**Hand-over after the visit: inspection drone that lives outdoors**

The buyer makes weatherproof instrument cabinets and sells them through dealers to quarries, solar parks and site-security firms. Their users want an inspection flight several times a day with nobody on site. They need a camera quadcopter drone with its own outdoor docking station, 4,000 sets a year. It is a premium product, but the dealers will compare prices.

What it must do:

- Shut, the dock stays within the existing 660 mm square roof plinths. Open, it stays within 1.4 m long and 480 mm high, so that the aircraft climbs out clear.
- Two people lift the complete set: 45 kg at most. The aircraft weighs no more than 1.6 kg without payload.
- The aircraft carries 200 g of customer equipment. Without it, it hovers for 40 minutes.
- After landing it is ready for the next full flight within 90 minutes, with nobody touching it.
- The camera looks from straight down to 30° above the horizon, and stays level while the aircraft banks 45°.
- The dock opens within 10 seconds, also with 10 kg of snow on top. It stays where it is if power fails, and can be opened by hand.
- If mains fails during a flight, the dock still takes the aircraft in up to two hours later.
- It measures wind and rain before each launch, and has an emergency stop.
- Sealing is IP54 for the aircraft and IP55 for the shut dock, from -20 to 40 °C.
- Supply is a 230 V outlet, 500 W.

Dealers do the servicing on the roof with ordinary hand tools. They want a damaged arm changed without soldering inside it.

The buyer has no metal-welding bay, and a small bench team does the assembly. Large tools are their biggest outlay, so they want them shared where possible.

# The design

**What the loads come to**

I budget 1.41 kg for the aircraft, 1.61 kg with payload. Full thrust is set at 2.4 times the bare weight: 2.4 × 1.41 × 9.81 = 33 N, or 8.3 N per rotor. Laden, that still leaves 2.1 times the weight.

Ten kilograms of snow is 5 kg on each half of the roof. Its centre lies 106 mm inside the hinge, so it resists opening with 5 × 9.81 × 0.106 = 5.2 N m.

**Fold the blades, not the arms**

The motors stand 291 mm apart lengthwise and 360 mm across, with 280 mm propellers. Front and rear discs clear each other by 11 mm.

Rigid propellers could stop anywhere in a width of 360 + 280 = 640 mm. Two lid walls of 3 mm then leave 7 mm a side on the plinth for clearance and draft. Parking the blades lengthwise would need a brake or angle sensor on every motor. Folding arms would need hands or four more drives.

So the arms are fixed and each blade swings freely on a steel sleeve. Rubber bumpers in the lids push the blades in while the rotors creep round.

**Two low lids**

A single lid turned through 90° would reach from its hinge, 170 mm above ground, to the far end 535 mm away, and stand 705 mm high. Two lids meeting in the middle stand about 421 mm high when open.

Each lid hangs on two outside hinges. A 60 mm crank and a 100 mm link drive an equal 60 mm arm on the lid, so crank and lid turn together and torque passes one to one. Snow and an estimated 3 kg lid ask for about 8 N m. The worm gearmotor gives 14 N m rated and 28 N m peak. At 21°/s the lid opens in 4.3 seconds, and at half speed on the standby battery in 8.6. Its ratio is 700:1; at 1000:1 the battery would take 12 seconds, two too many. The controller turns a closing lid back at 4 N m over its learnt torque, and an opening one at 8 N m, since snow alone adds 5.2.

The worm holds the lid without power, and an 8 mm key releases it. At a 28 N m stall the link carries 28 / (0.06 × sin 45°) = 660 N. A 20 mm shaft in two 6004 bearings takes this close beside the crank: the nearer bearing carries about 1.4 kN of its 5 kN static rating. The drive bracket passes it to the floor and end panel.

**A seat that needs no motors**

Driven centring bars would add mechanisms that can freeze. Instead, four legs slide into pockets in the pad. The flanks rise 19 mm over 46.5 mm lengthwise (22°, the rearmost 29°) and 18 mm over 16 mm across (48°). I estimate capture from 45 mm fore or aft and 12 mm aside.

Three spring pins in the pad then meet the belly. They push with 1 N each against a weight of 14 N. Swapping batteries would need a handling machine; charging in place at 8 A should fit the 90 minutes.

**Arms that come off as one**

Each arm is two bonded shells of PA6-GF30 with 1.2 mm walls. Its lower tongue sits on two pilots of the hull, its upper tongue on two bosses of the cover. A front rotor pulls 159 mm beyond those screws: 8.3 × 0.159 = 1.32 N m. Across the 15.8 mm between tongues that is 84 N, or 42 N per pilot. The upper tongue keeps 12 × 1.6 mm beside its holes, so it sees 4.4 MPa.

Hull and cover are ASA, for the weather. An aluminium strap ties the rear arms across the battery bay.

**Rotors and camera joints**

Laden hover takes on average about 45 W per motor at 5,200 rpm. Even if all of it reached the shaft, that is 0.083 N m against 0.1 N m rated. The battery puts the centre of mass roughly 30 mm behind the rotors' middle, so the rear motors carry about a fifth more, 0.1 N m, which leaves no margin. Their heat is to be tested at 40 °C, and a larger motor fitted if they run too hot. Full throttle, 133 W at 7,500 rpm, is 0.17 N m against 0.25 N m peak. Two 684 bearings carry each 4 mm shaft.

The camera hangs under the nose on pan, roll and tilt motors of 0.03 N m. About 0.2 kg turns on the pan axis, centred 16 mm ahead of it, so a 45° bank asks for 0.2 × 9.81 × 0.016 × sin 45° = 0.022 N m. A solid trunnion opposite the tilt motor nearly matches its weight. Pan arm and yoke are die-cast aluminium with 2.5 mm walls, and four silicone dampers separate them from the hull.

**Energy and heat**

A bought 14.76 V, 7.8 Ah lithium-ion pack slides in from the tail. Hover is estimated at 10 A. The processor's 4 W leaves through a finned belly plate.

In the dock, a 120 W thermoelectric cooler also heats when reversed. Charger input (about 150 W), cooler, two lid motors at 30 W, two heaters at 12 W and the 8 W radio total about 360 W, inside the 500 W supply. A 12 V, 12 Ah lead-acid battery keeps control alive and moves the lids at half speed.

**Tools worth buying for 4,000 sets**

- Pad, lids, liners, hull, cover and arms are injection moulded, with draft and even walls. Both lid shells come from one mould; the front one is then drilled for the wind gauge.
- The dock's body is galvanised sheet of 1.9 to 3.04 mm, laser-cut, folded and joined by screws into clinch nuts. That needs no welding.
- A 6.35 mm aluminium frame inside each lid ties the drive arm to both hinges, so the plastic shell need not carry the link's thrust.
- Hinge parts are sawn from extrusions, and pins are cold headed.
- Motors, gearmotors, bearings, cooler, charger, supply, radio, camera module and weather gauges are bought.

**Keeping rain out and wires whole**

The lids overlap the body as a hood. Foam on their rims is squeezed from 4.5 to 3 mm where they meet, with a heater strip inside it against ice. A rubber lip round the pad meets their inner faces. Pipes drain the pad through the floor. The service panel has no hatch for spare sockets, which would be one more opening to seal with nothing behind it.

Lid wires cross the hinge along its axis. Gimbal wires run through hollow motor shafts. Each arm holds three motor wires, a lamp pair and an aerial lead. A rubber wiper and a cover separate the crank from the electrics.

**Building and servicing it**

Feet, floor, cooler, controller and cabinet come first, then both lid drives. Side panels follow, and most of the dock is wired while its ends are open. End panels, lids, ducts and pad close it.

In the aircraft, belly, gimbal, arms, battery tray and power board go into the hull before the cover. Eight screws from below hold cover and arms. An arm is changed complete with its motor; the motor's wires are soldered at the power board, not inside the arm. The pad's screws lie under peel-off corner marks.

**Check against the brief**

- Plinth: met, 570 × 600 mm including the rain gauge.
- Open size: met, about 1,225 mm long with the wind gauge and 421 mm high, or 431 mm over the rotors of the parked aircraft.
- Mass: the budget is 35.4 kg for the set and 1.41 kg for the aircraft. Adding up the pieces suggests about 40 kg for the set, still under 45 kg, and about 1.5 kg for the aircraft, too close to 1.6 kg to call. Both are to be weighed.
- Payload 200 g: on paper the thrust is 2.1 times the laden weight, or about 1.8 times in balance, since the rear rotors carry more; to be tested.
- Hover: 7.8 Ah / 10 A = 47 minutes, to be tested. At 1.5 kg it would be about 43, with hardly any reserve for landing, so weight must come off or the pack must grow. With payload expect about 38 at best.
- Unaided seating: to be tested. The 12 mm sideways capture asks much of the landing guidance, whose error has to be worked out; if it is larger, the flanks must be wider, and legs and pockets further apart to make room for them.
- Recharge: 59 minutes at a full 8 A, plus the taper; to be tested.
- Camera: met facing forward in hover, with -90° to +35° in tilt and ±52° in roll. Missed nose-down in fast flight and turned aside in a bank: there it loses part of the upward view, and at the end of its pan all of it. Braking nose-up, it stops short of straight down. A question for the buyer: is the full range needed there too? It would take more tilt travel both ways, and a check that the hull's nose stays out of the picture.
- Opening: met on mains, in 4.3 seconds. With 10 kg of snow the drive needs about 8 N m of its 14, and the 5.2 N m that the snow adds stays under the 8 N m at which an opening lid turns back. On the standby battery: 90° / 10.5°/s = 8.6 seconds; with snow, in the cold and with an aged battery, to be tested. Holding and hand release: met.
- Mains failure: 12 Ah / 4 A = 3 hours on paper. A lead-acid battery gives less at this rate, in the cold and with age: cooled to -20 °C about half, or 1.5 hours. But the 4 A include about 2.5 A for the lid motors, which run only for seconds. The waiting dock draws about 1.5 A, which half the capacity feeds for 4 hours; to be tested in the cold with an aged battery.
- Wind and emergency stop: met. Rain: to be tested, since the pad's tab overhangs about a third of the gauge; if it reads too little, it must move outward. The wind gauge is a plain cup anemometer: a camera on it would need a data wire across the hinge, for a picture that the brief doesn't ask for.
- IP54, IP55 and the temperature range: to be tested.
- 230 V, 500 W: met. With the standby battery charging, the loads come to about 375 W; at an assumed 88% in the supply that is about 430 W from the outlet.
- Arm change: met as to soldering inside the arm, but the joints at the power board need a soldering iron, so ordinary hand tools are missed for this job. Each arm's motor and lamp wires must plug in there instead, the motor's plug good for full throttle, and its aerial lead needs a plug under the cover too, as its socket lies below the battery tray. The room for them has to be worked out, and a rear arm's way out past the strap, which runs under the power board. No metal welding: met.
- Shared tools: met for the lids, and each arm shell fits left and right. Front and rear arms differ by 11 mm in length and need their own moulds; one arm for both ends has to be worked out.
- Price: not costed.

The weakest point is the hinge pin, which is held on one side only. A stalled lid puts about 438 N on the nearer hinge, 21 mm out from its base. On an 8 mm pin that is about 190 MPa, only just under soft 304's yield of about 205 MPa; the 40 N m stall of a 1000:1 drive would make it 270 MPa. Cold heading hardens mainly the head, not the shank that bends. The controller turns a lid back well before a stall, but the pin still needs a second base beyond the leaf or a harder steel, and a stall test must confirm it. The model still lacks the plugs for the arms' motor, lamp and aerial wires, and the extra tilt travel for the camera.

design.py (build123d, millimetres) builds the pieces and their assembly, and ends with product, the parts list, where each made piece names the folder of its shop programs. Its other words: bodies: what moves as one, the first standing still; joins: how the copies of a body hold; joints: a tree, each at 0 in the pose drawn; loops: pins that close a linkage; order: each copy with the way it comes from, and how far; show: about six seconds of the product at work; bends: pressed aside as the other moves; yearly: how many are made in a year; spec: the ratings, loads, sizes and flows of such a product; drives: what moves each axis; tools: tool points with their payload; balances: it walks, flies, swims or balances; harnesses: wires and cables with their ends, holds and runs, cut to length. Part 1 of 4:

FILE: design.py
"""Camera quadcopter on its dock, with both lids open. The nose points to -x."""

from functools import cache
from math import atan2, cos, degrees, hypot, radians, sin, sqrt, tan

from build123d import *


# ---------------------------------------------------------------- sizes of the dock
BODY_X, BODY_Y = 240, 256  # half sizes over the panels
FLOOR_Z, PANEL_TOP = 55, 306
FLOOR_T, END_T, SIDE_T, BRACKET_T, STRAP_T = 2.28, 2.28, 1.9, 3.04, 1.52  # stock sheet
CLINCH = {4: (5.4, 7.9), 5: (6.4, 8.7)}  # shank and body of self-clinching nuts
GASKET_T, GASKET_GAP, SPACER_D = 3, 2, 8  # foam behind the door, squeezed to its spacers
PAD_X, PAD_Y, PAD_Z, PAD_WALL, SKIRT = 244, 260, 320, 3, 18
SEAT_Z, POCKET_Z, CREST_Z = 273, 258, 277  # floor of the channel; floor of the pockets that the legs slide into, and the crests between them
RIM = [(50, SEAT_Z), (132, PAD_Z)]  # the pad's ends dip to the channel between these (y, z)
LEGS_X, LEGS_Y, POCKET = (10, 113), 27, 5  # the legs, and half the width of a pocket's floor
VENTS_X, DRAIN_X = (-73, 161), 222
WELL_X, WELL_Y = 205, 235  # pad screws under the corner inserts
MARK_X, MARK_Y, MARK_LEG, MARK_T = 227, 248, 116, 1.6
MARK_PEGS = [(-10, -80), (-80, -10)]
HINGE_X, HINGE_Y, HINGE_Z, LID_TRAVEL = 250, 208, 170, 90
LID_WALL, LINER_WALL, LID_FLOOR, LINER_FLOOR, LID_ROOF, LID_Y = 3, 2.5, 135, 152, 545, 266
SEAM_Z, SEAL, SEAL_FREE, SEAL_FOOT = HINGE_X + HINGE_Z, 3, 4.5, 1.5  # each rim seal is squeezed by a third where the lids meet; elsewhere they overlap the body as a hood
PIN_D, PIN_PLAY = 8, 0.05
KNUCKLE, LEAF_W, LEAF_T, HINGE_BASE_W, HINGE_BASE_T = 8, 40, 6, 26, 4
LEAF_HOLES = [(x, y) for x in (16, 32) for y in (-12, 12)]
LID_PLATE_HOLES = [(x, y) for x in (262, 296) for y in (-100, 100)]
CRANK_X, CRANK_R, CRANK_ANGLE = 150, 60, 45  # lid drive
SWING_Y, SWING_T, LINK_T, CRANK_T, LINK_GAP = 64, 4.76, 6.35, 15.88, 1.2
SWING_HOLES = [(260, 36), (298, 36), (279, 22)]
FRAME_T, FRAME_TOP, FRAME_HOLES = 6.35, LINER_FLOOR - LINER_WALL, [(480, 26), (480, 46)]  # lid frame
SHAFT_D, COLLAR_D, COLLAR_W, KEY, KEY_DEPTH = 20, 26, 5, 6, 3.5  # DIN 6885 keys
BEARING_D, BEARING_W, BEARING_SPAN, HOUSING_L, HOUSING_PCD = 42, 12, 39, 42, 64  # bearing 6004
JOURNAL_D, SEAT_D = SHAFT_D + 0.01, BEARING_D + 0.02  # its seats: the turning ring tight on m5, the standing ring sliding in H7
LINK_Y = SWING_Y + LINK_GAP
CRANK_Y = LINK_Y + LINK_T + LINK_GAP
HOUSING_Y = CRANK_Y + CRANK_T + COLLAR_W  # also the face of the drive bracket, 25 beside the link
GEARBOX_Y = HOUSING_Y + HOUSING_L

# ---------------------------------------------------------------- sizes of the aircraft, z from the channel's floor
MOTOR_X, MOTOR_Y = 145.7, 180
WALL = 1.2
DECK_Z, DECK_H, DECK_LEAN, DECK_EDGE = 92, 10, 14, 5  # the seam between hull and cover, and the section above and below it
NOSE_X, TAIL_X, DECK_Y = -71, 134, 41
TUB_X, TUB_Y, TUB_Z, TUB_DRAFT = (-3, 126), 38, 8, 1.5
ARM_FROM = {"front": -22, "rear": 43}  # where each arm's line crosses the middle of the body
ROOT, ROOT_W, TIP_W, ARM_RISE, ARM_THINS = 66, 40, 30, 30, 0.015
ROOT_LEAN = 1
ROOT_SCREW = (59, 7.5)  # along and across the arm's line
POD_D, POD_H = 39, 9
MOTOR_D, MOTOR_H, MOTOR_PCD = 32, 17.5, 19
HUB_T, CAP_T, SLEEVE_H, PIVOT_R, HUB_SCREW_R = 3.04, 1.21, 4, 10.5, 9.5
EYE_H, WASHER_T = 3.3, 0.5
DOME_X, DOME_D, DOME_H, BEACON_X = -34, 35, 26, -58
PAN_X, PAN_Z, TILT_X, TILT_Z, ROLL_X = -34, 79.5, -57, 42.5, -22
GIMBAL_D, GIMBAL_H, GIMBAL_PCD, GIMBAL_BORE, LINK_WALL = 24, 11, 14, 6, 2.5
HEAD_X, HEAD_Y, HEAD_Z, HEAD_WALL = 21, 23, 23, 1.5  # half sizes of the camera
DAMPERS = [(x, side * y) for x, y in ((-52, 17), (-21, 20)) for side in (-1, 1)]
GIMBAL_PLATE_T = 1.52
LEGS = [(x, side * LEGS_Y) for x in LEGS_X for side in (-1, 1)]
BELLY_T, BELLY_X = 1.5, sum(LEGS_X) / 2
CORE_X, CORE_Y, CORE_Z, CORE_T = (16, 106), 25, 17, 1.2  # processor board
CORE_HOLES = [(x, y) for x in (20, 102) for y in (-21, 21)]
POWER_Z, BOARD_T = 88.5, 1.6  # power board
POWER_HOLES = [(x, side * y) for x, y in ((-9, 28), (62, 44)) for side in (-1, 1)]
BATTERY_X, BATTERY_Y, BATTERY_Z = (11, 138), 29, (33, 77)
BASELINE, LENS_D = 46, 7  # stereo cameras
SIDE_POD_X, SIDE_POD_Z = 40, 53

ADD, CUT, KEEP = Mode.ADD, Mode.SUBTRACT, Mode.INTERSECT
X, Y, Z = Vector(1, 0, 0), Vector(0, 1, 0), Vector(0, 0, 1)


# ---------------------------------------------------------------- features
def slope(angle):
    return tan(radians(angle))


def polar(r, angle, about=(0, 0)):
    return (about[0] + r * cos(radians(angle)), about[1] + r * sin(radians(angle)))


def circle_of(pcd, count, first=0, about=(0, 0)):
    return [polar(pcd / 2, first + 360 * k / count, about) for k in range(count)]


def rect(x, y, r=0):
    """Corners of a rectangle; a single number is a half size."""
    (x0, x1), (y0, y1) = (v if isinstance(v, tuple) else (-v, v) for v in (x, y))
    return [(x0, y0, r), (x1, y0, r), (x1, y1, r), (x0, y1, r)]


def both_sides(half, across=1):
    """The corners, and their mirror images in the first (0) or second (1) coordinate."""
    return [*half, *(tuple(-v if i == across else v for i, v in enumerate(p)) for p in reversed(half))]


def outline(corners, inset=0):
    """A sketch through corners (u, v) or (u, v, radius), moved inward by inset."""
    spots = [Vector(c[0], c[1]) for c in corners]
    hand = 1 if sum(a.cross(b).Z for a, b in zip(spots, spots[1:] + spots[:1])) > 0 else -1
    turns = []
    for k, spot in enumerate(spots):
        come, go = (spot - spots[k - 1]).normalized(), (spots[(k + 1) % len(spots)] - spot).normalized()
        bend = atan2(come.cross(go).Z, come.dot(go))
        spot += Z.cross(come + go).normalized() * (hand * inset / cos(bend / 2))
        if len(corners[k]) < 3 or not corners[k][2]:
            turns.append([spot])
            continue
        r = max(corners[k][2] - inset * (1 if bend * hand > 0 else -1), 0.2)
        reach = r * abs(tan(bend / 2))
        turns.append([spot - come * reach, spot + (go - come).normalized() * (r / cos(bend / 2) - r), spot + go * reach])
    edges = []
    for turn, following in zip(turns, turns[1:] + turns[:1]):
        if len(turn) == 3:
            edges.append(Edge.make_three_point_arc(*turn))
        if (following[0] - turn[-1]).length > 1e-6:
            edges.append(Edge.make_line(turn[-1], following[0]))
    return Face(Wire(edges))


def prism(corners, axis, start, end, draft=0, inset=0, mode=ADD):
    """An outline drawn out along an axis, narrowing by the draft. It lies in (y, z) for "x", (x, z) for "y" and (x, y) for "z"."""
    plane, way = {"x": (Plane.YZ, X), "y": (Plane.XZ, Y), "z": (Plane.XY, Z)}[axis]
    first = Pos(way * start) * (plane * outline(corners, inset))
    if not draft:
        return extrude(first, end - start, dir=way, mode=mode)
    last = Pos(way * end) * (plane * outline(corners, inset + abs(end - start) * slope(draft)))
    return loft([first, last], ruled=True, mode=mode)


def crowned(corners, start, end, draft, edge, inset=0):
    """A drafted prism along z with a rounded far edge: the wall's section is swept round the outline."""
    way = Z if end > start else -Z
    high, lean = abs(end - start), radians(draft)
    top = (high - edge) * tan(lean) + edge / cos(lean)
    base = Pos(Z * start) * outline(corners, inset)
    faces = [base, Pos(Z * end) * outline(corners, inset + top)]
    for rail in base.edges():
        foot, inward = rail @ 0, Z.cross(rail % 0)
        inward *= 1 if base.is_inside(foot + inward * 0.1) else -1
        arc = [foot + inward * (top - edge * cos(a)) + way * (high - edge + edge * sin(a)) for a in (lean, radians(55), radians(90))]
        for line in (Edge.make_line(foot, arc[0]), Edge.make_three_point_arc(*arc)):
            if rail.geom_type == GeomType.LINE:
                faces.append(Face.extrude(line, rail @ 1 - foot))
            else:
                faces.append(Face.revolve(line, degrees(rail.length / rail.radius), Axis(rail.arc_center, (foot - rail.arc_center).cross(rail % 0))))
    return add(Solid(Shell(faces)).fix())


def block(x, y, z, r=0, draft=0, mode=ADD):
    return prism(rect(x, y, r), "z", *z, draft=draft, mode=mode)


def pegs(spots, way, d, length, draft=0, mode=ADD):
    """Round bosses from each spot, narrowing by the draft."""
    with Locations(*(Plane(Vector(spot), z_dir=way) for spot in spots)):
        foot = (Align.CENTER, Align.CENTER, Align.MIN)
        if draft:
            return Cone(d / 2, d / 2 - length * slope(draft), length, align=foot, mode=mode)
        return Cylinder(d / 2, length, align=foot, mode=mode)


def holes(spots, way, d, depth, draft=0):
    return pegs(spots, way, d, depth, draft, CUT)


def at_z(spots, z):
    return [(x, y, z) for x, y in spots]


def turned(profile, mode=ADD):
    """A profile of (r, z) corners, revolved about z."""
    return revolve(Plane.XZ * outline(profile), Axis.Z, mode=mode)


def facets(planes, inset=0, edge=0):
    """The solid behind planes (a point, the outward way), with rounded edges."""
    with BuildPart() as solid:
        Box(2000, 2000, 2000)
        for spot, way in planes:
            split(bisect_by=Plane(spot, z_dir=way).offset(-inset), keep=Keep.BOTTOM)
        if edge:
            fillet(solid.edges(), edge - inset)
    return solid.part


def left_and_right(*planes):
    return [((p[0], side * p[1], p[2]), (n[0], side * n[1], n[2])) for p, n in planes for side in (1, -1)]


def cut_outs(shapes):
    """Sketches of round holes (u, v, d) and of windows (a list of corners)."""
    return [outline(s) if isinstance(s, list) else Pos(s[0], s[1]) * Face(Wire.make_circle(s[2] / 2)) for s in shapes]


def sized(spots, d):
    return [(u, v, d) for u, v in spots]


def flange_plane(flange, t):
    """A flange's inner face: u from the middle of its edge, v up from the sheet's underside, normal outward."""
    a, b = (Vector(p) for p in flange["edge"])
    along = (b - a).normalized()
    return Plane((a + b) / 2 + along.cross(Z) * t, x_dir=along, z_dir=along.cross(Z))


def folded(sheet):
    """A sheet on z = 0 with flanges folded up at a radius of one thickness; "holes" are cut, "taps" and "reams" drilled."""
    t = sheet["t"]
    prism(sheet["outline"], "z", 0, t)
    faces = [(Plane.XY, sheet)]
    for flange in sheet.get("flanges", []):
        plane = flange_plane(flange, t)
        half = (Vector(flange["edge"][1]) - Vector(flange["edge"][0])).length / 2
        root = plane.offset(-t)
        revolve(root * outline(rect(half, (0, t))), Axis(root.origin + Z * 2 * t, -plane.x_dir), 90)
        extrude(plane * outline([(-half, 2 * t), (half, 2 * t), *flange_top(flange)]), t, dir=plane.z_dir)
        faces.append((plane, flange))
    for plane, face in faces:
        if shapes := [*face.get("holes", []), *face.get("taps", []), *face.get("reams", [])]:
            extrude([plane * sketch for sketch in cut_outs(shapes)], t, dir=plane.z_dir, mode=CUT)


def flange_top(flange):
    half = (Vector(flange["edge"][1]) - Vector(flange["edge"][0])).length / 2
    return flange.get("top") or [(half, flange["high"], 3), (-half, flange["high"], 3)]


def facing(spot, way, x_dir=None):
    """The place of a piece whose z points that way."""
    return Plane(Vector(spot), x_dir=x_dir, z_dir=way).location


# ---------------------------------------------------------------- landing pad
def rim_profile(drop=0, reach=330):
    return both_sides([*((y, z - drop, 12) for y, z in RIM), (reach, PAD_Z - drop), (reach, 200)], 0)


# Every leg lands in a funnel, 22 degrees steep along the channel and 48 across it, which brings the aircraft home from 45 fore or aft and 12 aside
SEAT_ALONG = [(-210, SEAT_Z), (2 * LEGS_X[0] - BELLY_X, CREST_Z, 6), (LEGS_X[0] - POCKET, POCKET_Z), (LEGS_X[0] + POCKET, POCKET_Z), (BELLY_X, CREST_Z, 6),
              (LEGS_X[1] - POCKET, POCKET_Z), (LEGS_X[1] + POCKET, POCKET_Z), (182, 294, 15), (214, SEAT_Z - 3)]
SEAT_ACROSS = [(LEGS_Y - POCKET - 16, CREST_Z - 1), (LEGS_Y - POCKET, POCKET_Z), (LEGS_Y + POCKET, POCKET_Z), (LEGS_Y + POCKET + 16, CREST_Z - 1)]
TAB_X, TAB_Y, WING_Y, WING_Z, WING_SLOPE = 58, PAD_Y + 17, 55, 303, 21
PAD_PLAN = both_sides([(-PAD_X, PAD_Y, 12), (-TAB_X, PAD_Y, 4), (10 - TAB_X, TAB_Y, 6), (TAB_X - 10, TAB_Y, 6), (TAB_X, PAD_Y, 4), (PAD_X, PAD_Y, 12)])


def pad_plan(inset, mode=ADD):
    return prism(PAD_PLAN, "z", 225, 400, draft=1, inset=inset - (PAD_Z - 225) * slope(1), mode=mode)


@cache
def pad_body(inset):
    """The pad as a solid: a plate that dips to a channel, two sloping wings, and the seat between them."""
    wing = facets([((0, WING_Y, WING_Z), (0, -slope(WING_SLOPE), 1)), ((0, WING_Y - 1, WING_Z), (0, -1, slope(15))), ((0, 253, PAD_Z), (0, 1, slope(4))), ((0, 0, 215), -Z),
                   *(((end * 207, 0, 282), (end, 0, slope(6))) for end in (-1, 1)),
                   *(((end * 172, 172, PAD_Z), (end, 1, 0.85)) for end in (-1, 1))], inset, 6)
    with BuildPart() as wings:
        add(wing)
        prism(rect(30, (250, 300), 6), "z", 300, 400, draft=-8, inset=-inset, mode=CUT)  # hand recess
        mirror(about=Plane.XZ)
    with BuildPart() as body:
        prism(rim_profile(), "x", -300, 300, inset=inset)
        block((-45, 165), 54, (240, 300), mode=CUT)
        prism([(-240, 220), (-240, SEAT_Z - 1), *SEAT_ALONG, (SEAT_ALONG[-1][0], 220)], "y", -62, 62, inset=inset)
        prism(both_sides([*SEAT_ACROSS, (66, CREST_Z - 1), (66, 220)], 0), "x", -43, 163, inset=inset)
        add(wings.part)
        for x, y in SEAT_DRAINS:  # a gutter through each pair of pockets
            prism(rect((x - 2, x + 2), (y - 3.5, LEGS_Y + POCKET + 2), 1.5), "z", GUTTER_Z - inset, CREST_Z + 2, draft=-1.5, inset=-inset, mode=CUT)
        pad_plan(inset, KEEP)
    return body.part


WELLS = [(x, y) for x in (-WELL_X, WELL_X) for y in (-WELL_Y, WELL_Y)]
MARKS = [Pos(x, y, PAD_Z) * Rot(0, 0, turn) for x, y, turn in ((-MARK_X, MARK_Y, 90), (-MARK_X, -MARK_Y, 180), (MARK_X, MARK_Y, 0), (MARK_X, -MARK_Y, 270))]
CHARGER_HOLES, CHARGER_Z = [(BELLY_X + x, y) for x in (-30, 30) for y in (-26, 26)], 250
TURRET, TURRET_Z, CONTACTS_Y, CONTACT_T = rect((BELLY_X - 5, BELLY_X + 5), 15, 3), CREST_Z - 2.2, (-10, 0, 10), 1  # the charger's head, in the middle crest
DRAINS = [(-DRAIN_X, 0), (DRAIN_X, 0)]
SEAT_DRAINS, GUTTER_Z = [(x, -39) for x in LEGS_X], POCKET_Z - 1.5
PIPE_D, PIPE_WALL, PIPE_END, SPIGOT_L = 12, 1, 45, 11  # stiff drain pipes, which find their grommets as the pad comes down
PIPE_TOP, SEAT_PIPE_TOP, PIPE_JOG, PIPE_BEND, PIPE_R, PIPE_NECK = SEAT_Z - 4, GUTTER_Z - 4, 43, 45, 50, 14
PIPE_HOLES = [*DRAINS, *((x, y - PIPE_JOG) for x, y in SEAT_DRAINS)]
SPRUE_BOSS_X, SPRUE_BOSS_Z = -20, SEAT_PIPE_TOP - SPIGOT_L


def make_wing_plate():
    with BuildPart() as plate:
        block(7, 9, (-0.3, 0.8), 2, draft=35)
    return plate.part


def make_pad():
    with BuildPart() as under:
        pegs(at_z(CHARGER_HOLES, CHARGER_Z), Z, 8, 25, -1)
        pegs([(SPRUE_BOSS_X, 0, SPRUE_BOSS_Z)], Z, 4.6, 40, -0.6)
        for side in (-1, 1):  # the skirt runs on under each tab
            block(TAB_X + 2, (side * (PAD_Y - PAD_WALL), side * (PAD_Y - 0.6)), (PAD_Z, PAD_Z - SKIRT), draft=0.6)
        add(pad_body(PAD_WALL / 2), mode=KEEP)
    with BuildPart() as pad:
        add(pad_body(0))
        add(pad_body(PAD_WALL), mode=CUT)
        add(below_skirt(), mode=CUT)
        add(under.part)
        for side in (-1, 1):  # a small raised plate on each wing
            add(facing((37, side * 69, WING_Z + (69 - WING_Y) * slope(WING_SLOPE)), (0, -side * slope(WING_SLOPE), 1), X) * make_wing_plate())
        pegs(at_z(WELLS, PAD_Z - 1), -Z, 17, PAD_Z - 1 - PANEL_TOP, 2)
        holes(at_z(WELLS, PAD_Z), -Z, 11.5, PAD_Z - PANEL_TOP - PAD_WALL, 2)
        holes(at_z(WELLS, PANEL_TOP), Z, 5.5, PAD_WALL)
        holes([(mark * Pos(x, y)).position for mark in MARKS for x, y in MARK_PEGS], -Z, 3, PAD_WALL + 1)
        holes(at_z(CHARGER_HOLES, CHARGER_Z), Z, 3.3, 11, 0.5)
        prism(TURRET, "z", CREST_Z, CREST_Z - 10, draft=-1, inset=-0.2, mode=CUT)
        for spots, top, bore in ((DRAINS, PIPE_TOP, 6.4), (SEAT_DRAINS, SEAT_PIPE_TOP, 6)):  # spigots for the pipes
            pegs(at_z(spots, top + 2), -Z, PIPE_D - 2 * PIPE_WALL - 0.04, SPIGOT_L + 2, 0.5)
            holes(at_z(spots, top - SPIGOT_L), Z, bore, SPIGOT_L + 4, 0.6)
        front, rear = VENTS_X  # the rear slots run the way that the legs slide
        slots = [*(rect((front + x - 2, front + x + 2), (y - 10, y + 10), 1) for x in (-7.5, 0, 7.5) for y in (-23, 0, 23)),
                 *(rect((rear - 8, rear + 11), (y - 1.5, y + 1.5), 1) for y in range(-33, 34, 6))]
        for slot in slots:
            prism(slot, "z", 265, 295, draft=0.6, mode=CUT)
    return pad.part


def below_skirt():
    """All that lies under the skirt's edge, but for the seat."""
    with BuildPart() as below:
        prism(rim_profile(SKIRT), "x", -300, 300)
        block((-45, 165), 60, (230, 300), mode=CUT)
    return below.part


def make_marker_insert():
    with BuildPart() as insert:
        prism([(0, 0, 2), (-MARK_LEG, 0, 1), (0, -MARK_LEG, 1)], "z", 0, MARK_T, draft=5)
        pegs(at_z(MARK_PEGS, 0), -Z, 2.8, 2.8, 4)
    return insert.part


def make_marker_grille():
    with BuildPart() as grille:
        add(make_marker_insert())
        for pane in ([(-20, -18, 1), (-88, -18, 3), (-54, -52, 1)], [(-18, -20, 1), (-18, -88, 3), (-52, -54, 1)]):
            prism(pane, "z", MARK_T, MARK_T - 0.5, mode=CUT)
    return grille.part


def make_drain_cap():
    with BuildPart() as cap:
        block(9, 9, (0, 1.5), 2)
        pegs([(0, 0, 0)], -Z, 6.5, 3)
        holes([(0, 0, -3)], Z, 3, 5)
        block(9, 1, (0.8, 1.5), mode=CUT)
    return cap.part


PIPE_SLANT = (PIPE_JOG - 2 * PIPE_R * (1 - cos(radians(PIPE_BEND)))) / sin(radians(PIPE_BEND))
PIPE_TAIL = SEAT_PIPE_TOP - PIPE_END - PIPE_NECK - 2 * PIPE_R * sin(radians(PIPE_BEND)) - PIPE_SLANT * cos(radians(PIPE_BEND))


def make_seat_pipe():
    """It steps aside past the cooler."""
    with BuildPart() as pipe:
        with BuildLine(mode=Mode.PRIVATE) as way:
            leg = Line((0, 0), (0, -PIPE_NECK))
            for turn, length in ((-PIPE_BEND, PIPE_SLANT), (PIPE_BEND, PIPE_TAIL)):
                bend = JernArc(leg @ 1, leg % 1, PIPE_R, turn)
                leg = Line(bend @ 1, bend @ 1 + (bend % 1) * length)
        sweep(Face(Wire.make_circle(PIPE_D / 2), [Wire.make_circle(PIPE_D / 2 - PIPE_WALL)]), Plane.YZ * way.wire())
    return pipe.part


# ---------------------------------------------------------------- lids, drawn open at the +x end
LID_RIM = [(244, 100), (249, 190, 5), (365, 190, 12), (381, 206, 12), (389, 335, 20), (412, 368, 20), (424, SEAM_Z - SEAL, 2), (620, SEAM_Z - SEAL), (620, 100)]
LEAVES_Y = [side * HINGE_Y for side in (-1, 1)]
LEAF_SCREWS = [(HINGE_X + x, y0 + y) for y0 in LEAVES_Y for x, y in LEAF_HOLES]
LINER_HOLES = [(x, y) for x in (300, 410) for y in (-150, 150)] + [(410, 0)]
SILL_Z, BEAD_W, LIP_DROP, LIP_T, LIP_SQUEEZE = 170, 12, 7, 2, 1  # shut, the liner's sills and its bead lie on the lip of the pad seal
BUMPER_AT, LINER_CABLE = (436, 352), (262, -128)
LINER_PADS = [((475, 487), (28, 58), 217), ((510, 530), (-6, 6), 222)]  # raised on the upper step
LINING_X, LINING_TOP, LINING_DRAFT = 523, 408, 1
LINING_HOLES, LINING_WAY = both_sides([(106, 331)], 0), Vector(1, 0, -slope(LINING_DRAFT)).normalized()
LEDGE_HOLES, STEP_HOLES = both_sides([(533, 68), (533, 110)]), both_sides([(446, 224)])
GAUGE_Y, GAUGE_Z, ROOF_DRAFT, CHEEK_DRAFT = -110, 260, 1.5, 1


def shut(x, z):
    """Where a point of the open lid stands when it is shut."""
    return (HINGE_X + HINGE_Z - z, HINGE_Z - HINGE_X + x)


def cheek_y(z):
    """The inner face of a lid's cheek."""
    return LID_Y - LID_WALL + (z - LINER_FLOOR) * slope(CHEEK_DRAFT)


def roof_x(z):
    """The inner face of a lid's roof."""
    return LID_ROOF - LID_WALL - (SEAM_Z - z) * slope(ROOF_DRAFT)


@cache
def lid_body(inset):
    return facets([((0, 0, LID_FLOOR), -Z), ((0, 0, 480), Z), ((180, 0, 0), -X),
                   ((LID_ROOF, 0, SEAM_Z), (1, 0, -slope(ROOF_DRAFT))), ((500, 0, LID_FLOOR), (1, 0, -1)),
                   *left_and_right(((0, LID_Y, LINER_FLOOR), (0, 1, -slope(CHEEK_DRAFT))), ((0, LID_Y - 12, LID_FLOOR), (0, 1, -1)), ((LID_ROOF, LID_Y - 12, SEAM_Z), (1, 1, -0.04)))], inset, 9)


@cache
def make_lid_shell():
    root = LID_FLOOR + 2
    with BuildPart() as shell:
        add(lid_body(0))
        add(lid_body(LID_WALL), mode=CUT)
        prism(LID_RIM, "y", -300, 300, mode=KEEP)
        for x, y in [*(((252, 420), side * y) for y in (70, 170, 226) for side in (-1, 1)), ((310, 490), 36)]:  # ribs that the frame lies on
            block(x, (y - 0.9, y + 0.9), (root, FRAME_TOP - FRAME_T), draft=0.7)
        pegs(at_z(LID_PLATE_HOLES + LINER_HOLES, root), Z, 8.6, FRAME_TOP - root, 1)
        pegs(at_z(FRAME_HOLES, root), Z, 8.6, FRAME_TOP - 0.3 - root, 1)
        holes(at_z(LID_PLATE_HOLES + LINER_HOLES + FRAME_HOLES, FRAME_TOP), -Z, 3.3, 12, 0.5)
    return shell.part


GAUGE = Pos(roof_x(GAUGE_Z) + LID_WALL, GAUGE_Y, GAUGE_Z) * Rot(0, 90 + ROOF_DRAFT, 0)
GAUGE_WAY = Plane(GAUGE).z_dir


def make_gauge_lid_shell():
    with BuildPart() as shell:
        add(make_lid_shell())
        holes([GAUGE.position + GAUGE_WAY], -GAUGE_WAY, 20.5, LID_WALL + 2)
    return shell.part


@cache
def liner_body(inset):
    """All that lies under the liner's face: floor, two steps with raised ends, the roof lining, the sills and the bead."""
    far = [((640, 0, 0), X), ((0, 0, 90), -Z)]
    wide = left_and_right(((0, 330, 0), (0, 1, 0)))
    with BuildPart() as body:
        block((200, 640 - inset), 330 - inset, (90 + inset, LINER_FLOOR - inset))
        for x, top, lean in ((428, 180, 20), (470, 214, 20), (LINING_X, LINING_TOP, LINING_DRAFT)):
            add(facets([((x, 0, top), (-1, 0, slope(lean))), ((0, 0, top), Z), *far, *wide], inset, 5))
        for side in (-1, 1):
            for x, y, top in ((426, 212, 195), (470, 170, 229)):
                add(facets([((x, 0, top), (-1, 0, slope(20))), ((0, 0, top), Z), ((0, side * y, top), (0, -side, 1)), ((0, side * 330, 0), Y * side), *far], inset, 5))
            add(facets([((0, side * 253, SILL_Z), (0, -side, slope(25))), ((0, 0, SILL_Z), Z), ((0, side * 330, 0), Y * side), ((200 - inset, 0, 0), -X), *far], inset))
        line = both_sides([(z - LIP_DROP + HINGE_X - HINGE_Z, y) for y, z in [(280, PAD_Z), *RIM[::-1]]])
        prism([(x + way * BEAD_W / 2, y) for way in (1, -1) for x, y in line[::way]], "z", SILL_Z - inset, 140, draft=-10, inset=inset * (1 - slope(10)))
        for x, y, top in LINER_PADS:
            prism(rect(x, y, 4), "z", top - inset, top - 30, draft=-10, inset=inset * (1 - slope(10)))
    return body.part


def make_lid_liner(drilled=True):
    with BuildPart() as liner:
        add(liner_body(0))
        add(lid_body(LID_WALL + 0.4), mode=KEEP)
        block((247, 600), 300, (FRAME_TOP - 1, 450), mode=KEEP)
        add(liner_body(LINER_WALL), mode=CUT)
        holes(at_z(LID_PLATE_HOLES + LINER_HOLES, LINER_FLOOR), -Z, 5, LINER_WALL)
        holes(at_z(SWING_HOLES, LINER_FLOOR), -Z, 11, LINER_WALL)
        for y in LEAVES_Y:  # the hinge leaves stand on the frame
            block((240, HINGE_X + 41), (y - LEAF_W / 2 - 1, y + LEAF_W / 2 + 1), (FRAME_TOP - 1, LINER_FLOOR + 1), 1, draft=2, mode=CUT)
        holes([(*LINER_CABLE, LINER_FLOOR)], -Z, 16, LINER_WALL)
        holes(at_z(LEDGE_HOLES, LINING_TOP), -Z, 4, LINER_WALL)
        holes(at_z(STEP_HOLES, 195), -Z, 8, LINER_WALL)
        if drilled:
            holes([(LINING_X - 2, y, z) for y, z in LINING_HOLES], LINING_WAY, 4, 5)
    return liner.part


def make_rim_seal():
    """Soft closed-cell foam: a foot that is bonded to the rim, and a narrower crest; flush inside, where it passes the pad seal's lip."""
    bands = []
    for overhang, high in ((1.5, SEAL_FOOT), (0.5, SEAL_FREE)):
        with BuildPart() as band:
            add(lid_body(-overhang))
            add(lid_body(LID_WALL), mode=CUT)
            prism(LID_RIM, "y", -300, 300, inset=-high, mode=KEEP)
        bands.append(band.part)
    with BuildPart() as seal:
        add(bands)
        prism(LID_RIM, "y", -300, 300, mode=CUT)
        block((200, 254), 300, (90, 250), mode=CUT)
        block(*HEATER_TAPE, mode=CUT)
    return seal.part


RIM_TOP = SEAM_Z - SEAL
HEATER_TAPE, HEATER_TAIL = ((roof_x(RIM_TOP) - 0.3, roof_x(RIM_TOP) + LID_WALL), 240, (RIM_TOP, RIM_TOP + 0.6)), 394


def make_seam_heater():
    """It lies on the rim, inside the seal that it keeps from freezing; its tail is folded down behind the liner."""
    y = LINER_CABLE[1]
    with BuildPart() as heater:
        block(*HEATER_TAPE)
        prism([(roof_x(z) - t, z) for t, z in ((0, RIM_TOP), (0.3, RIM_TOP), (0.3, HEATER_TAIL), (0, HEATER_TAIL))], "y", y - 5, y + 5)
    return heater.part


GABLE_X, GABLE_Y = 72, (LID_Y - 1, LID_Y + 5)


def pad_block():
    with BuildPart() as solid:
        pad_plan(0)
        split(bisect_by=Plane.XY.offset(PAD_Z), keep=Keep.BOTTOM)
    return solid.part


def make_pad_seal():
    """Half of a band round the pad's skirt, with a lip that the shut lids lie on, and on the tab a gable that fills the notch between their cheeks."""
    end = shut(0, SILL_Z)[0] + LIP_SQUEEZE
    side = [(x, cheek_y(SEAM_Z - x) + LIP_SQUEEZE) for x in (end, GABLE_X)]
    with BuildPart() as band:
        pad_plan(-1.5)
        prism(rim_profile(LIP_DROP - LIP_T / 2), "x", -300, 300, mode=KEEP)
        prism(rim_profile(LIP_DROP + 5), "x", -300, 300, mode=CUT)
    with BuildPart() as gable:
        ridge = [shut(*corner[:2]) for corner in LID_RIM[4:7]]
        prism(both_sides([(ridge[0][0], 280), ridge[0], (*ridge[1], 20), ridge[2]], 0), "y", *GABLE_Y, inset=SEAL_FREE - LIP_SQUEEZE)
        block(GABLE_X, GABLE_Y, (PAD_Z - LIP_DROP, 400), mode=KEEP)
    with BuildPart() as seal:
        prism(both_sides(both_sides([(*side[0], 2), side[1], (GABLE_X, GABLE_Y[1])], 0)), "z", 250, PAD_Z)
        prism(rim_profile(LIP_DROP - LIP_T / 2), "x", -300, 300, mode=KEEP)
        prism(rim_profile(LIP_DROP + LIP_T / 2), "x", -300, 300, mode=CUT)
        add([band.part, gable.part])
        add(pad_block(), mode=CUT)
        split(bisect_by=Plane.XZ, keep=Keep.BOTTOM)
    return seal.part


BUMPER = [(-22, -22, 4), (4, -12, 4), (20, 22, 4), (-6, 12, 4)]


def make_blade_bumper():
    with BuildPart() as bumper:
        prism(BUMPER, "z", 0, 5, draft=20)
        prism(BUMPER, "z", 0, 2.5, draft=20, inset=3, mode=CUT)
    return bumper.part


# ---------------------------------------------------------------- sheet metal of the dock
INNER_X, INNER_Y, FLOOR_TOP = BODY_X - END_T, BODY_Y - SIDE_T, FLOOR_Z + FLOOR_T
ENDS = [Location(), Rot(0, 0, 180)]  # rear, front
FEET = [(x, y) for y in (-250, 250) for x in (-180, 180)]
FOOT_HOLES = [(x + dx, y * 0.9) for x, y in FEET for dx in (-35, 35)]
SKIRT_Z, SIDE_ROW, END_ROW, POST_ROW, POST_IN = FLOOR_Z + 17, (-200, 0, 200), (-170, 0, 170), (105, 215, 280), 14  # panel screws
COOLER_X, COOLER_Y, COOLER_TOP = (-108, 182), 48, 165
COOLER_HOLES = [(x, y) for x in (-90, 164) for y in (-57, 57)]
BRACKET_FOOT = [(u, v) for u in (-58, 58) for v in (18, 32)]
BRACKET_HOLES = [(end * (CRANK_X + u), end * (HOUSING_Y + v)) for end in (1, -1) for u, v in BRACKET_FOOT]
STANDBY, STANDBY_HALF, STANDBY_H = (115, -163), (75.5, 49), 95
STRAP_HOLES = [(STANDBY[0], STANDBY[1] + y) for y in (-57.5, 57.5)]
CABINET, EARTH_STUDS = (-132, 176), [(-69, 207), (-85, 207)]
EARTH_RING_Z = SIDE_T + 3.2  # each stud is fixed by a nut of its own, and its ring terminal lies between that and a lock nut
CABINET_HOLES = [(CABINET[0] + u, CABINET[1] + 16) for u in (-84, 84)]
SUPPLY_HOLES, RAIL_HOLES = [(u, z) for u in (-75, 75) for z in (105, 155)], [(-50, 202), (50, 202)]
DOOR = [(-45, 92, 8), (-45, 285, 8), (-180, 285, 12), (-218, 247, 12), (-218, 130, 12), (-180, 92, 12)]  # service face
DOOR_T, DOOR_RIB, DOOR_HOLES = 3, 12, [(-54, 112), (-54, 188.5), (-54, 265), (-135, 101), (-135, 276), (-209, 140), (-209, 237)]
NICHE, NICHE_DEPTH = [(35, 96, 10), (170, 96, 12), (205, 131, 12), (205, 190, 10), (35, 190, 10)], 34
NICHE_HOLES, GLANDS = [(27, 110), (27, 178), (213, 178), (213, 138)], [(120, 170), (70, 170)]
STOP_AT, RAIN_AT = (168, 250), (-5, 250)
RAIN_HOLES = [(RAIN_AT[0] + dx, RAIN_AT[1]) for dx in (-18, 18)]
DOORWAY = [(-63, 110, 6), (-63, 267, 6), (-172, 267, 8), (-200, 239, 8), (-200, 138, 8), (-172, 110, 8)]
STAY_Z, STAY_IN, STAY_ROW = (150, 264), 18, (175, 212, 249)  # the drive bracket's flange on the end panel
SLOT_Y, SLOT_Z, GROMMET_AT = (SWING_Y - 11, SWING_Y + 15), (172, 248), (-50, HINGE_Z)
PIN_AT = polar(CRANK_R, CRANK_ANGLE, (HINGE_X, HINGE_Z))
SWITCH_R, SWITCH_LEAD, SWITCH_SLOT = 48, 17, 3  # the crank's edge reaches each end switch at the end of its stroke; the slots set it 3 mm either way
SWITCH_ANGLES = (180 - CRANK_ANGLE + SWITCH_LEAD, 180 - CRANK_ANGLE - LID_TRAVEL - SWITCH_LEAD)
SWITCHES = [polar(SWITCH_R, angle, (0, HINGE_Z)) for angle in SWITCH_ANGLES]
WIPER_T, COVER_WALL, COVER_Y, COVER_Z = 2, 2, 51, (134, 252)  # a cover shuts crank and link off from the electrics, and drains outward
COVER_HOLES, WEEP = [(110, COVER_Z[1] + 3), (205, COVER_Z[1] + 3), (190, COVER_Z[0] - 1)], rect((COVER_Y + 14, HOUSING_Y - 8), (COVER_Z[0] + 2, COVER_Z[0] + 6), 1.5)
RADIO_AT, RADIO_HALF, RADIO_H = (20, 96), (45, 28), 32
RADIO_HOLES = [(RADIO_AT[0] + way * (RADIO_HALF[0] + 6), RADIO_AT[1]) for way in (-1, 1)]
AERIALS_X, AERIAL_IN = (-52, 52), 26  # on the panels' top flanges, under the pad's hollow wings
PROBE_D, AIR_PROBE_AT, RETURN_PROBE_AT, RELEASE_D = 12, (-20, -215), (-55, COOLER_Y, 138), 16
PLATE_TOP = LINER_FLOOR + STRAP_T


def pierced(nuts, *others):
    """A face with holes for M4 clinch nuts among its cut-outs."""
    return {"nuts": nuts, "holes": [*others, *sized(nuts, CLINCH[4][0])]}


def floor_sheet():
    x, y = INNER_X - 2 * FLOOR_T, INNER_Y - 2 * FLOOR_T
    corners = [(-x + 2, -y), (x - 2, -y), (x, -y + 2), (x, y - 2), (x - 2, y), (-x + 2, y), (-x, y - 2), (-x, -y + 2)]
    return {"t": FLOOR_T, "outline": corners,
            **pierced(COOLER_HOLES + BRACKET_HOLES + CABINET_HOLES + RADIO_HOLES, *sized(STRAP_HOLES, CLINCH[5][0]), *sized(FOOT_HOLES, 5),
                      *sized(PIPE_HOLES, PIPE_D + 4), (*AIR_PROBE_AT, PROBE_D + 0.3), *(rect((u - 4, u + 4), 40, 3) for u in range(-90, 170, 16))),
            "flanges": [{"edge": corners[2 * k:2 * k + 2], "high": 26, **pierced([(u, SKIRT_Z - FLOOR_Z) for u in (END_ROW if k % 2 else SIDE_ROW)])} for k in range(4)]}


def foot_sheet():
    t, low, high = BRACKET_T, 2 * BRACKET_T, FLOOR_Z - 2 * BRACKET_T
    return {"t": t, "outline": rect(55, (low, high)), "holes": [(35, FLOOR_Z / 2, 12), (-35, FLOOR_Z / 2, 12)],
            "flanges": [{"edge": [(55, high), (-55, high)], "high": 33, **pierced([(-35, 25), (35, 25)])},
                        {"edge": [(-55, low), (55, low)], "high": 40, "holes": [(0, 24, 11)]}]}  # M10 ground anchor


def wall_sheet(*on_top):
    x, top, middle, half = INNER_X - 2 * SIDE_T, PANEL_TOP - 2 * SIDE_T, 191, 109
    return {"t": SIDE_T, "outline": rect(x, (FLOOR_Z, top)), "holes": [(u, SKIRT_Z, 5) for u in SIDE_ROW],
            "flanges": [*({"edge": [(way * x, middle - way * half), (way * x, middle + way * half)], "high": 22, **pierced([(way * (z - middle), POST_IN) for z in POST_ROW])} for way in (1, -1)),
                        {"edge": [(x - 8, top), (-x + 8, top)], "high": 38, **pierced([(u, BODY_Y - WELL_Y) for u in (-WELL_X, WELL_X)], *on_top)}]}


def side_sheet():
    sheet = wall_sheet((AERIALS_X[0], AERIAL_IN, PROBE_D + 0.3))
    return {**sheet, "holes": [*sheet["holes"], (CRANK_X, HINGE_Z, RELEASE_D)]}


def service_sheet():
    sheet = wall_sheet(*((x, AERIAL_IN, 6.5) for x in AERIALS_X))
    return {**sheet, "nuts_on_top": True,
            **pierced(DOOR_HOLES + RAIN_HOLES, *sheet["holes"], DOORWAY, NICHE, *sized(NICHE_HOLES, 4.5), (*STOP_AT, 22.3), (*RAIN_AT, 10))}


HINGE_BASES_Y = [side * (HINGE_Y - (LEAF_W + HINGE_BASE_W) / 2 - LINK_GAP) for side in (-1, 1)]
HINGE_BASE_HOLES = [(y, z) for y in (-7, 7) for z in (-15, 15)]
END_HOLES = [*((y, SKIRT_Z) for y in END_ROW), *((side * (BODY_Y - POST_IN), z) for side in (-1, 1) for z in POST_ROW), *((HOUSING_Y + STAY_IN, z) for z in STAY_ROW)]
HINGE_SCREWS = [(y0 + y, HINGE_Z + z) for y0 in HINGE_BASES_Y for y, z in HINGE_BASE_HOLES]


def end_sheet():
    half = [(BODY_Y, FLOOR_Z, 2), (BODY_Y, PAD_Z - SKIRT - 0.5, 1), (BODY_Y - 5, PAD_Z - SKIRT - 0.5, 0.5), (BODY_Y - 5, PAD_Z - 8, 2), *((y, z - 8, 10) for y, z in RIM[::-1])]
    return {"t": END_T, "outline": both_sides(half, 0), **pierced(HINGE_SCREWS, *sized(END_HOLES, 5), rect(SLOT_Y, SLOT_Z, 3), WEEP, (*GROMMET_AT, 12))}


def drive_bracket_sheet():
    """It stands on the floor close beside the crank, and hands the link's thrust to the end panel."""
    low, stay = FLOOR_TOP + 2 * BRACKET_T, [(CRANK_X - INNER_X + 2 * BRACKET_T, z) for z in STAY_Z[::-1]]
    slots = [[(*polar(along, angle + 90, polar(across, angle, at)), r) for across, along, r in rect(4.15, 4.15 + SWITCH_SLOT, 4)] for at, angle in zip(SWITCHES, SWITCH_ANGLES)]
    return {"t": BRACKET_T, "outline": [(-68, low), (68, low), (68, STAY_Z[1], 8), *stay, (stay[0][0] + 1, COVER_Z[0] - 4, 4), (-68, COVER_Z[0] - 14, 10)],
            "holes": [(0, HINGE_Z, SPIGOT_D + 0.2), *sized(circle_of(HOUSING_PCD, 4, 45, (0, HINGE_Z)), 5.5), *slots, *((CRANK_X - x, z, 4.8) for x, z in COVER_HOLES)],
            "flanges": [{"edge": [(-68, low), (68, low)], "high": 41, "holes": sized(BRACKET_FOOT, 5)},
                        {"edge": stay, "high": 28, **pierced([(sum(STAY_Z) / 2 - z, STAY_IN) for z in STAY_ROW])}]}


def cabinet_sheet():
    low = FLOOR_TOP + 2 * SIDE_T
    return {"t": SIDE_T, "outline": [(-94, low), (94, low), (94, 220, 6), (-94, 220, 6)], **pierced(RAIL_HOLES, *sized(SUPPLY_HOLES + EARTH_STUDS, 4.5)),
            "flanges": [{"edge": [(-94, low), (94, low)], "high": 26, "holes": [(u, 16, 5) for u in (-84, 84)]}]}


def swing_arm_sheet():
    low, (x, z) = PLATE_TOP + 2 * SWING_T, PIN_AT
    return {"t": SWING_T, "outline": [(252, low), (306, low), (x + 11, z + 11, 10), (x - 8, z + 11, 10)], "reams": [(x, z, PIN_D)],
            "flanges": [{"edge": [(252, low), (306, low)], "high": 52, "holes": [(u - 279, SWING_Y - v, 5.8) for u, v in SWING_HOLES]}]}


def lid_plate_sheet():
    return {"t": STRAP_T, "outline": rect((249, 308), 113, 4), "holes": [*sized(LID_PLATE_HOLES, 5), *sized(SWING_HOLES, 6)]}


def lid_frame_sheet():
    """Under the liner: it ties the swing arm to both hinges, and its stem carries the lid's far end."""
    cable = LINER_CABLE[1]
    corners = [(252, -229, 4), (292, -229, 4), (310, -165, 10), (310, 14, 12), (490, 14, 6), (490, 58, 6), (310, 58, 12), (310, 165, 10), (292, 229, 4), (252, 229, 4),
               (252, cable + 9, 2), (282, cable + 9, 8), (282, cable - 9, 8), (252, cable - 9, 2)]
    bosses = [spot for spot in LID_PLATE_HOLES + LINER_HOLES if spot[0] < 310] + FRAME_HOLES
    return {"t": FRAME_T, "outline": corners, "holes": sized(bosses, 9.6), "taps": [*sized(LEAF_SCREWS, 4), *sized(SWING_HOLES, 5)]}


def link_sheet():
    return {"t": LINK_T, "outline": rect((-10, HINGE_X - CRANK_X + 10), 10, 10), "reams": [(0, 0, 10), (HINGE_X - CRANK_X, 0, 10)]}


def crank_sheet():
    return {"t": CRANK_T, "outline": both_sides([(-20, 23, 19), (CRANK_R + 12, 10.5, 11)]), "reams": [(0, 0, SHAFT_D), (CRANK_R, 0, PIN_D)]}


def door_sheet():
    return {"t": DOOR_T, "outline": DOOR, "holes": sized(DOOR_HOLES, 5.5)}


def gasket_sheet(cover, opening):
    return {"t": GASKET_T, "outline": cover["outline"], "holes": [opening, *((u, v, SPACER_D) for u, v, _ in cover["holes"])]}


def wiper_sheet():
    """Its lips rub on link and swing arm, and are notched where their pin passes; its border seals the crank cover to the end panel."""
    near, far, (low, high) = SWING_Y - SWING_T + 0.5, LINK_Y + LINK_T - 0.5, (SLOT_Z[0] + 2, SLOT_Z[1] - 2)
    head, tail, z = near - PIN_HEAD[1] - 1, near + SWING_GRIP + PIN_TAIL, HINGE_Z + sqrt(CRANK_R**2 - (HINGE_X - INNER_X + WIPER_T / 2) ** 2)
    window = [(near, low, 2), (far, low, 2), (far, z - 7.5), (tail, z - 7.5, 1), (tail, z + 7.5, 1), (far, z + 7.5), (far, high, 2),
              (near, high, 2), (near, z + 6.5), (head, z + 6.5, 1), (head, z - 6.5, 1), (near, z - 6.5)]
    return {"t": WIPER_T, "outline": rect((COVER_Y - 5, HOUSING_Y), (COVER_Z[0] - 5, COVER_Z[1] + 5), 2), "holes": [window, WEEP]}


def gimbal_plate_sheet():
    """The gimbal's harness is laid into its slot from behind."""
    return {"t": GIMBAL_PLATE_T, "outline": both_sides([(-57.5, 22, 5), (-15.5, 26, 5), (-15.5, 2.8, 1.5), (PAN_X - GIMBAL_BORE / 2, 2.8, 2.5)]),
            "holes": [*sized(DAMPERS, 4), *sized(circle_of(GIMBAL_PCD, 3, 180, (PAN_X, 0)), 2.3)]}


def make_sheet(sheet):
    with BuildPart() as piece:
        folded(sheet)
    return piece.part


def make_crank():
    with BuildPart() as crank:
        folded(crank_sheet())
        block((0, SHAFT_D / 2 + 2.8), KEY / 2, (0, CRANK_T), mode=CUT)
    return crank.part


def make_door():
    """A rim stands in the doorway, and keeps the door flat on its gasket from screw to screw."""
    with BuildPart() as door:
        folded(door_sheet())
        prism(DOORWAY, "z", DOOR_T, DOOR_T + DOOR_RIB, draft=1, inset=1)
        prism(DOORWAY, "z", DOOR_T, DOOR_T + DOOR_RIB, draft=-1, inset=3.2, mode=CUT)
    return door.part


CRANK_COVER = [(CRANK_X - 66, COVER_Z[0] + 6, 8), (INNER_X + 20, COVER_Z[0] - 0.5), (INNER_X + 20, COVER_Z[1]), (CRANK_X - 66, COVER_Z[1], 8)]


def make_crank_cover():
    """Its rim is bedded in sealant on the drive bracket."""
    with BuildPart() as cover:
        prism(CRANK_COVER, "y", HOUSING_Y, COVER_Y, draft=1)
        pegs([(x, HOUSING_Y, z) for x, z in COVER_HOLES], -Y, 8.6, 13, 1)
        holes([(x, HOUSING_Y, z) for x, z in COVER_HOLES], -Y, 3.3, 11, 0.5)
        prism(CRANK_COVER, "y", HOUSING_Y, COVER_Y + COVER_WALL, draft=1, inset=COVER_WALL, mode=CUT)
        split(bisect_by=Plane((INNER_X - WIPER_T, COVER_Y, 0), z_dir=(1, -slope(0.6), 0)), keep=Keep.BOTTOM)
    return cover.part


def make_entry_box():
    """The sheltered niche for the cables; its flange is bedded in sealant behind the service panel."""
    with BuildPart() as box:
        prism(NICHE, "z", 0, 2.5, inset=-14)
        prism(NICHE, "z", 0, NICHE_DEPTH + 2.5, draft=3, inset=-2.5)
        prism(NICHE, "z", 0, NICHE_DEPTH, draft=3, mode=CUT)
        holes(at_z(NICHE_HOLES, 0), Z, 5, 2.5)
        holes(at_z(GLANDS, NICHE_DEPTH), Z, 20.4, 2.5)  # M20 gland and network socket
        holes([(CRANK_X, HINGE_Z, NICHE_DEPTH)], Z, RELEASE_D, 2.5)
    return box.part


RETAINER, RETAINER_T, EAR_Z = rect(*STANDBY_HALF, 3), 2.5, (-13.5, -10)


def make_battery_retainer():
    """A cap over the standby battery, open at its terminals."""
    with BuildPart() as cap:
        prism(RETAINER, "z", EAR_Z[0], RETAINER_T, draft=1, inset=-0.8 - RETAINER_T)
        block(10, 64, EAR_Z, 4, draft=1)
        prism(RETAINER, "z", EAR_Z[0], 0, draft=1, inset=-0.8, mode=CUT)
        for x in ((-71, -14), (14, 66)):
            block(x, 39, (0, RETAINER_T), 6, mode=CUT)
        holes([(0, y - STANDBY[1], EAR_Z[0]) for _, y in STRAP_HOLES], Z, 5.5, EAR_Z[1] - EAR_Z[0])
    return cap.part


DUCT = both_sides([(20, 41), (14, 47), (-14, 47), (-20, 41)])


def make_duct(k):
    """The pad squeezes its top by 0.5."""
    with BuildPart() as over:
        block(30, 60, (250, 310))
        add(Pos(-VENTS_X[k], 0, 0.5) * pad_body(PAD_WALL), mode=CUT)
    with BuildPart() as duct:
        prism(DUCT, "z", COOLER_TOP, 300, draft=1)
        prism(DUCT, "z", COOLER_TOP, 300, draft=1, inset=6, mode=CUT)
        add(over.part, mode=CUT)
    return duct.part


# ---------------------------------------------------------------- lid hinges and drive
def make_hinge_base():
    back = BODY_X - HINGE_X
    with BuildPart() as base:
        prism(HINGE_BASE, "y", -HINGE_BASE_W / 2, HINGE_BASE_W / 2)
        holes([(0, -HINGE_BASE_W / 2, 0)], Y, PIN_D, HINGE_BASE_W)
        holes([(back, y, z) for y, z in HINGE_BASE_HOLES], X, 4.5, HINGE_BASE_T)
    return base.part


def make_hinge_leaf():
    with BuildPart() as leaf:
        prism(HINGE_LEAF, "y", -LEAF_W / 2, LEAF_W / 2)
        holes([(0, -LEAF_W / 2, 0)], Y, 10, LEAF_W)
        holes(at_z(LEAF_HOLES, LEAF_SOLE), Z, 4.8, LEAF_T)
    return leaf.part


HINGE_BASE = both_sides([(KNUCKLE, KNUCKLE, KNUCKLE), (-6, KNUCKLE, 3), (-6, 21, 1), (-10, 21, 1)])
LEAF_SOLE = FRAME_TOP - HINGE_Z
HINGE_LEAF = [(-2, LEAF_SOLE, 1), (40, LEAF_SOLE, 1), (40, LEAF_SOLE + LEAF_T, 1), (KNUCKLE, LEAF_SOLE + LEAF_T, 3), (KNUCKLE, KNUCKLE, KNUCKLE), (-KNUCKLE, KNUCKLE, KNUCKLE), (-KNUCKLE, -3, 6)]
HINGE_GRIP, CRANK_GRIP, SWING_GRIP = HINGE_BASE_W + LEAF_W + 2 * LINK_GAP + 0.5, LINK_T + LINK_GAP + CRANK_T + 0.62, LINK_T + LINK_GAP + SWING_T + 0.59
PIN_HEAD, PIN_TAIL, CLIP_GROOVE = (12, 2.5), 3, (7, 1)  # DIN 6799 groove


def make_pin(grip):
    r, groove, end = (PIN_D - PIN_PLAY) / 2, CLIP_GROOVE[0] / 2, grip + PIN_TAIL
    with BuildPart() as pin:
        turned([(0, -PIN_HEAD[1]), (PIN_HEAD[0] / 2, -PIN_HEAD[1]), (PIN_HEAD[0] / 2, 0), (r, 0), (r, grip), (groove, grip), (groove, grip + CLIP_GROOVE[1]), (r, grip + CLIP_GROOVE[1]), (r, end - 0.5), (r - 0.5, end), (0, end)])
    return pin.part


END_WASHER_T = 3
SHAFT_START, SHAFT_END, CIRCLIP_AT, GEAR_KEY, CRANK_KEY_END = 0.6, 102, CRANK_T + COLLAR_W + BEARING_SPAN, (66, 98), 15.6

def make_lid_shaft():
    r, slip, collar = SHAFT_D / 2, SHAFT_D / 2 - 0.01, CRANK_T + COLLAR_W
    with BuildPart() as shaft:
        turned([(0, SHAFT_START), (slip - 0.5, SHAFT_START), (slip, SHAFT_START + 0.5), (slip, CRANK_T), (COLLAR_D / 2, CRANK_T), (COLLAR_D / 2, collar), (JOURNAL_D / 2, collar), (JOURNAL_D / 2, CIRCLIP_AT),
                (9.5, CIRCLIP_AT), (9.5, CIRCLIP_AT + 1.3), (slip, CIRCLIP_AT + 1.3), (slip, SHAFT_END - 1), (slip - 1, SHAFT_END), (0, SHAFT_END)])
        holes([(0, 0, SHAFT_START)], Z, 6, 13)
        holes([(0, 0, SHAFT_START)], Z, 5, 17)
        for z in (GEAR_KEY, (-6, CRANK_KEY_END)):
            prism(rect(KEY / 2, z, KEY / 2), "x", r - KEY_DEPTH, r + 1, mode=CUT)
    return shaft.part


HOUSING_D, SPIGOT_D, HOUSING_BORE = 76, 50, 37


def make_bearing_housing():
    """It is clamped between bracket and gearmotor."""
    seat, far, shoulder = SEAT_D / 2, HOUSING_L, BEARING_SPAN - BEARING_W
    with BuildPart() as housing:
        turned([(seat + 0.5, 0), (SPIGOT_D / 2 - 0.5, 0), (SPIGOT_D / 2, 0.5), (SPIGOT_D / 2, BRACKET_T), (HOUSING_D / 2, BRACKET_T), (HOUSING_D / 2, far), (seat + 0.5, far), (seat, far - 0.5),
                (seat, shoulder), (HOUSING_BORE / 2, shoulder), (HOUSING_BORE / 2, BEARING_W), (seat, BEARING_W), (seat, 0.5)])
        holes(at_z(circle_of(HOUSING_PCD, 4, 45), far), -Z, 5.5, far)
    return housing.part


# ---------------------------------------------------------------- standard parts and bought units of the dock
@cache
def make_screw(kind, d, length):
    head, high, crown = {"button": (0.95 * d, 0.55 * d, 0.4 * d), "pan": (d, 0.8 * d, 0.6 * d), "tapping": (0.95 * d, 0.83 * d, 0.62 * d), "cap": (0.84 * d, d, 0.77 * d)}[kind]
    tip = (0.1 * d, 0.8 * d) if kind == "tapping" else (0.38 * d, 0.12 * d)
    with BuildPart() as screw:
        turned([(0, -length), (tip[0], -length), (d / 2, tip[1] - length), (d / 2, 0), (head, 0), (head, high * {"button": 0.25, "cap": 0.9}.get(kind, 0.5)), (crown, high), (0, high)])
        prism(circle_of(0.7 * d, 6), "z", high, high * 0.4, mode=CUT)
    return screw.part


def make_ring(bore, outside, high):
    with BuildPart() as ring:
        turned(rect((bore / 2, outside / 2), (0, high)))
    return ring.part


def make_clip(bore, outside, high, gap):
    with BuildPart() as clip:
        add(make_ring(bore, outside, high))
        block((0, outside), gap / 2, (0, high), mode=CUT)
    return clip.part


EXTERNAL_CIRCLIP_T = 1.2  # ring thickness
EXTERNAL_CIRCLIP_LUG = 4  # height of the lugs, across the ring
EXTERNAL_CIRCLIP_B = 2.6  # ring's width opposite the gap
EXTERNAL_CIRCLIP_HOLE = 2  # plier holes
EXTERNAL_CIRCLIP_WIDE = 4  # width of a lug, along the ring
EXTERNAL_CIRCLIP_GROOVE = 19  # groove diameter
EXTERNAL_CIRCLIP_GAP = 3.6  # gap between the lugs, fitted


def make_external_circlip_ring():
    inner = EXTERNAL_CIRCLIP_GROOVE / 2  # it sits on the groove's floor
    across = EXTERNAL_CIRCLIP_GAP / 2 + EXTERNAL_CIRCLIP_WIDE / 2  # from the middle to a plier hole
    with BuildPart() as ring:
        with BuildSketch() as flat:
            with Locations((0, 0.2 * EXTERNAL_CIRCLIP_B)):
                Circle(inner + 0.8 * EXTERNAL_CIRCLIP_B)  # off centre: the ring thins towards its lugs
            with Locations((-across, -0.6 * inner), (across, -0.6 * inner)):
                Rectangle(EXTERNAL_CIRCLIP_WIDE, inner + EXTERNAL_CIRCLIP_LUG, align=(Align.CENTER, Align.MAX))
            Circle(inner + EXTERNAL_CIRCLIP_LUG, mode=Mode.INTERSECT)
            Circle(inner, mode=Mode.SUBTRACT)
            Rectangle(EXTERNAL_CIRCLIP_GAP, inner + 2 * EXTERNAL_CIRCLIP_LUG, align=(Align.CENTER, Align.MAX), mode=Mode.SUBTRACT)
            fillet(flat.vertices(), 0.15 * EXTERNAL_CIRCLIP_B)
            down = sqrt((inner + EXTERNAL_CIRCLIP_LUG - EXTERNAL_CIRCLIP_HOLE) ** 2 - across**2)
            with Locations((-across, -down), (across, -down)):
                Circle(EXTERNAL_CIRCLIP_HOLE / 2, mode=Mode.SUBTRACT)  # for the pliers
        extrude(amount=EXTERNAL_CIRCLIP_T)
    return ring.part


FLANGED_BUSH_BORE = 8  # shaft diameter
FLANGED_BUSH_OD = 10  # housing bore
FLANGED_BUSH_L = 5.5  # length in all, flange included
FLANGED_BUSH_FLANGE = 15  # flange diameter
FLANGED_BUSH_T = 1  # flange thickness
FLANGED_BUSH_CH = 0.8  # length of the lead-in outside
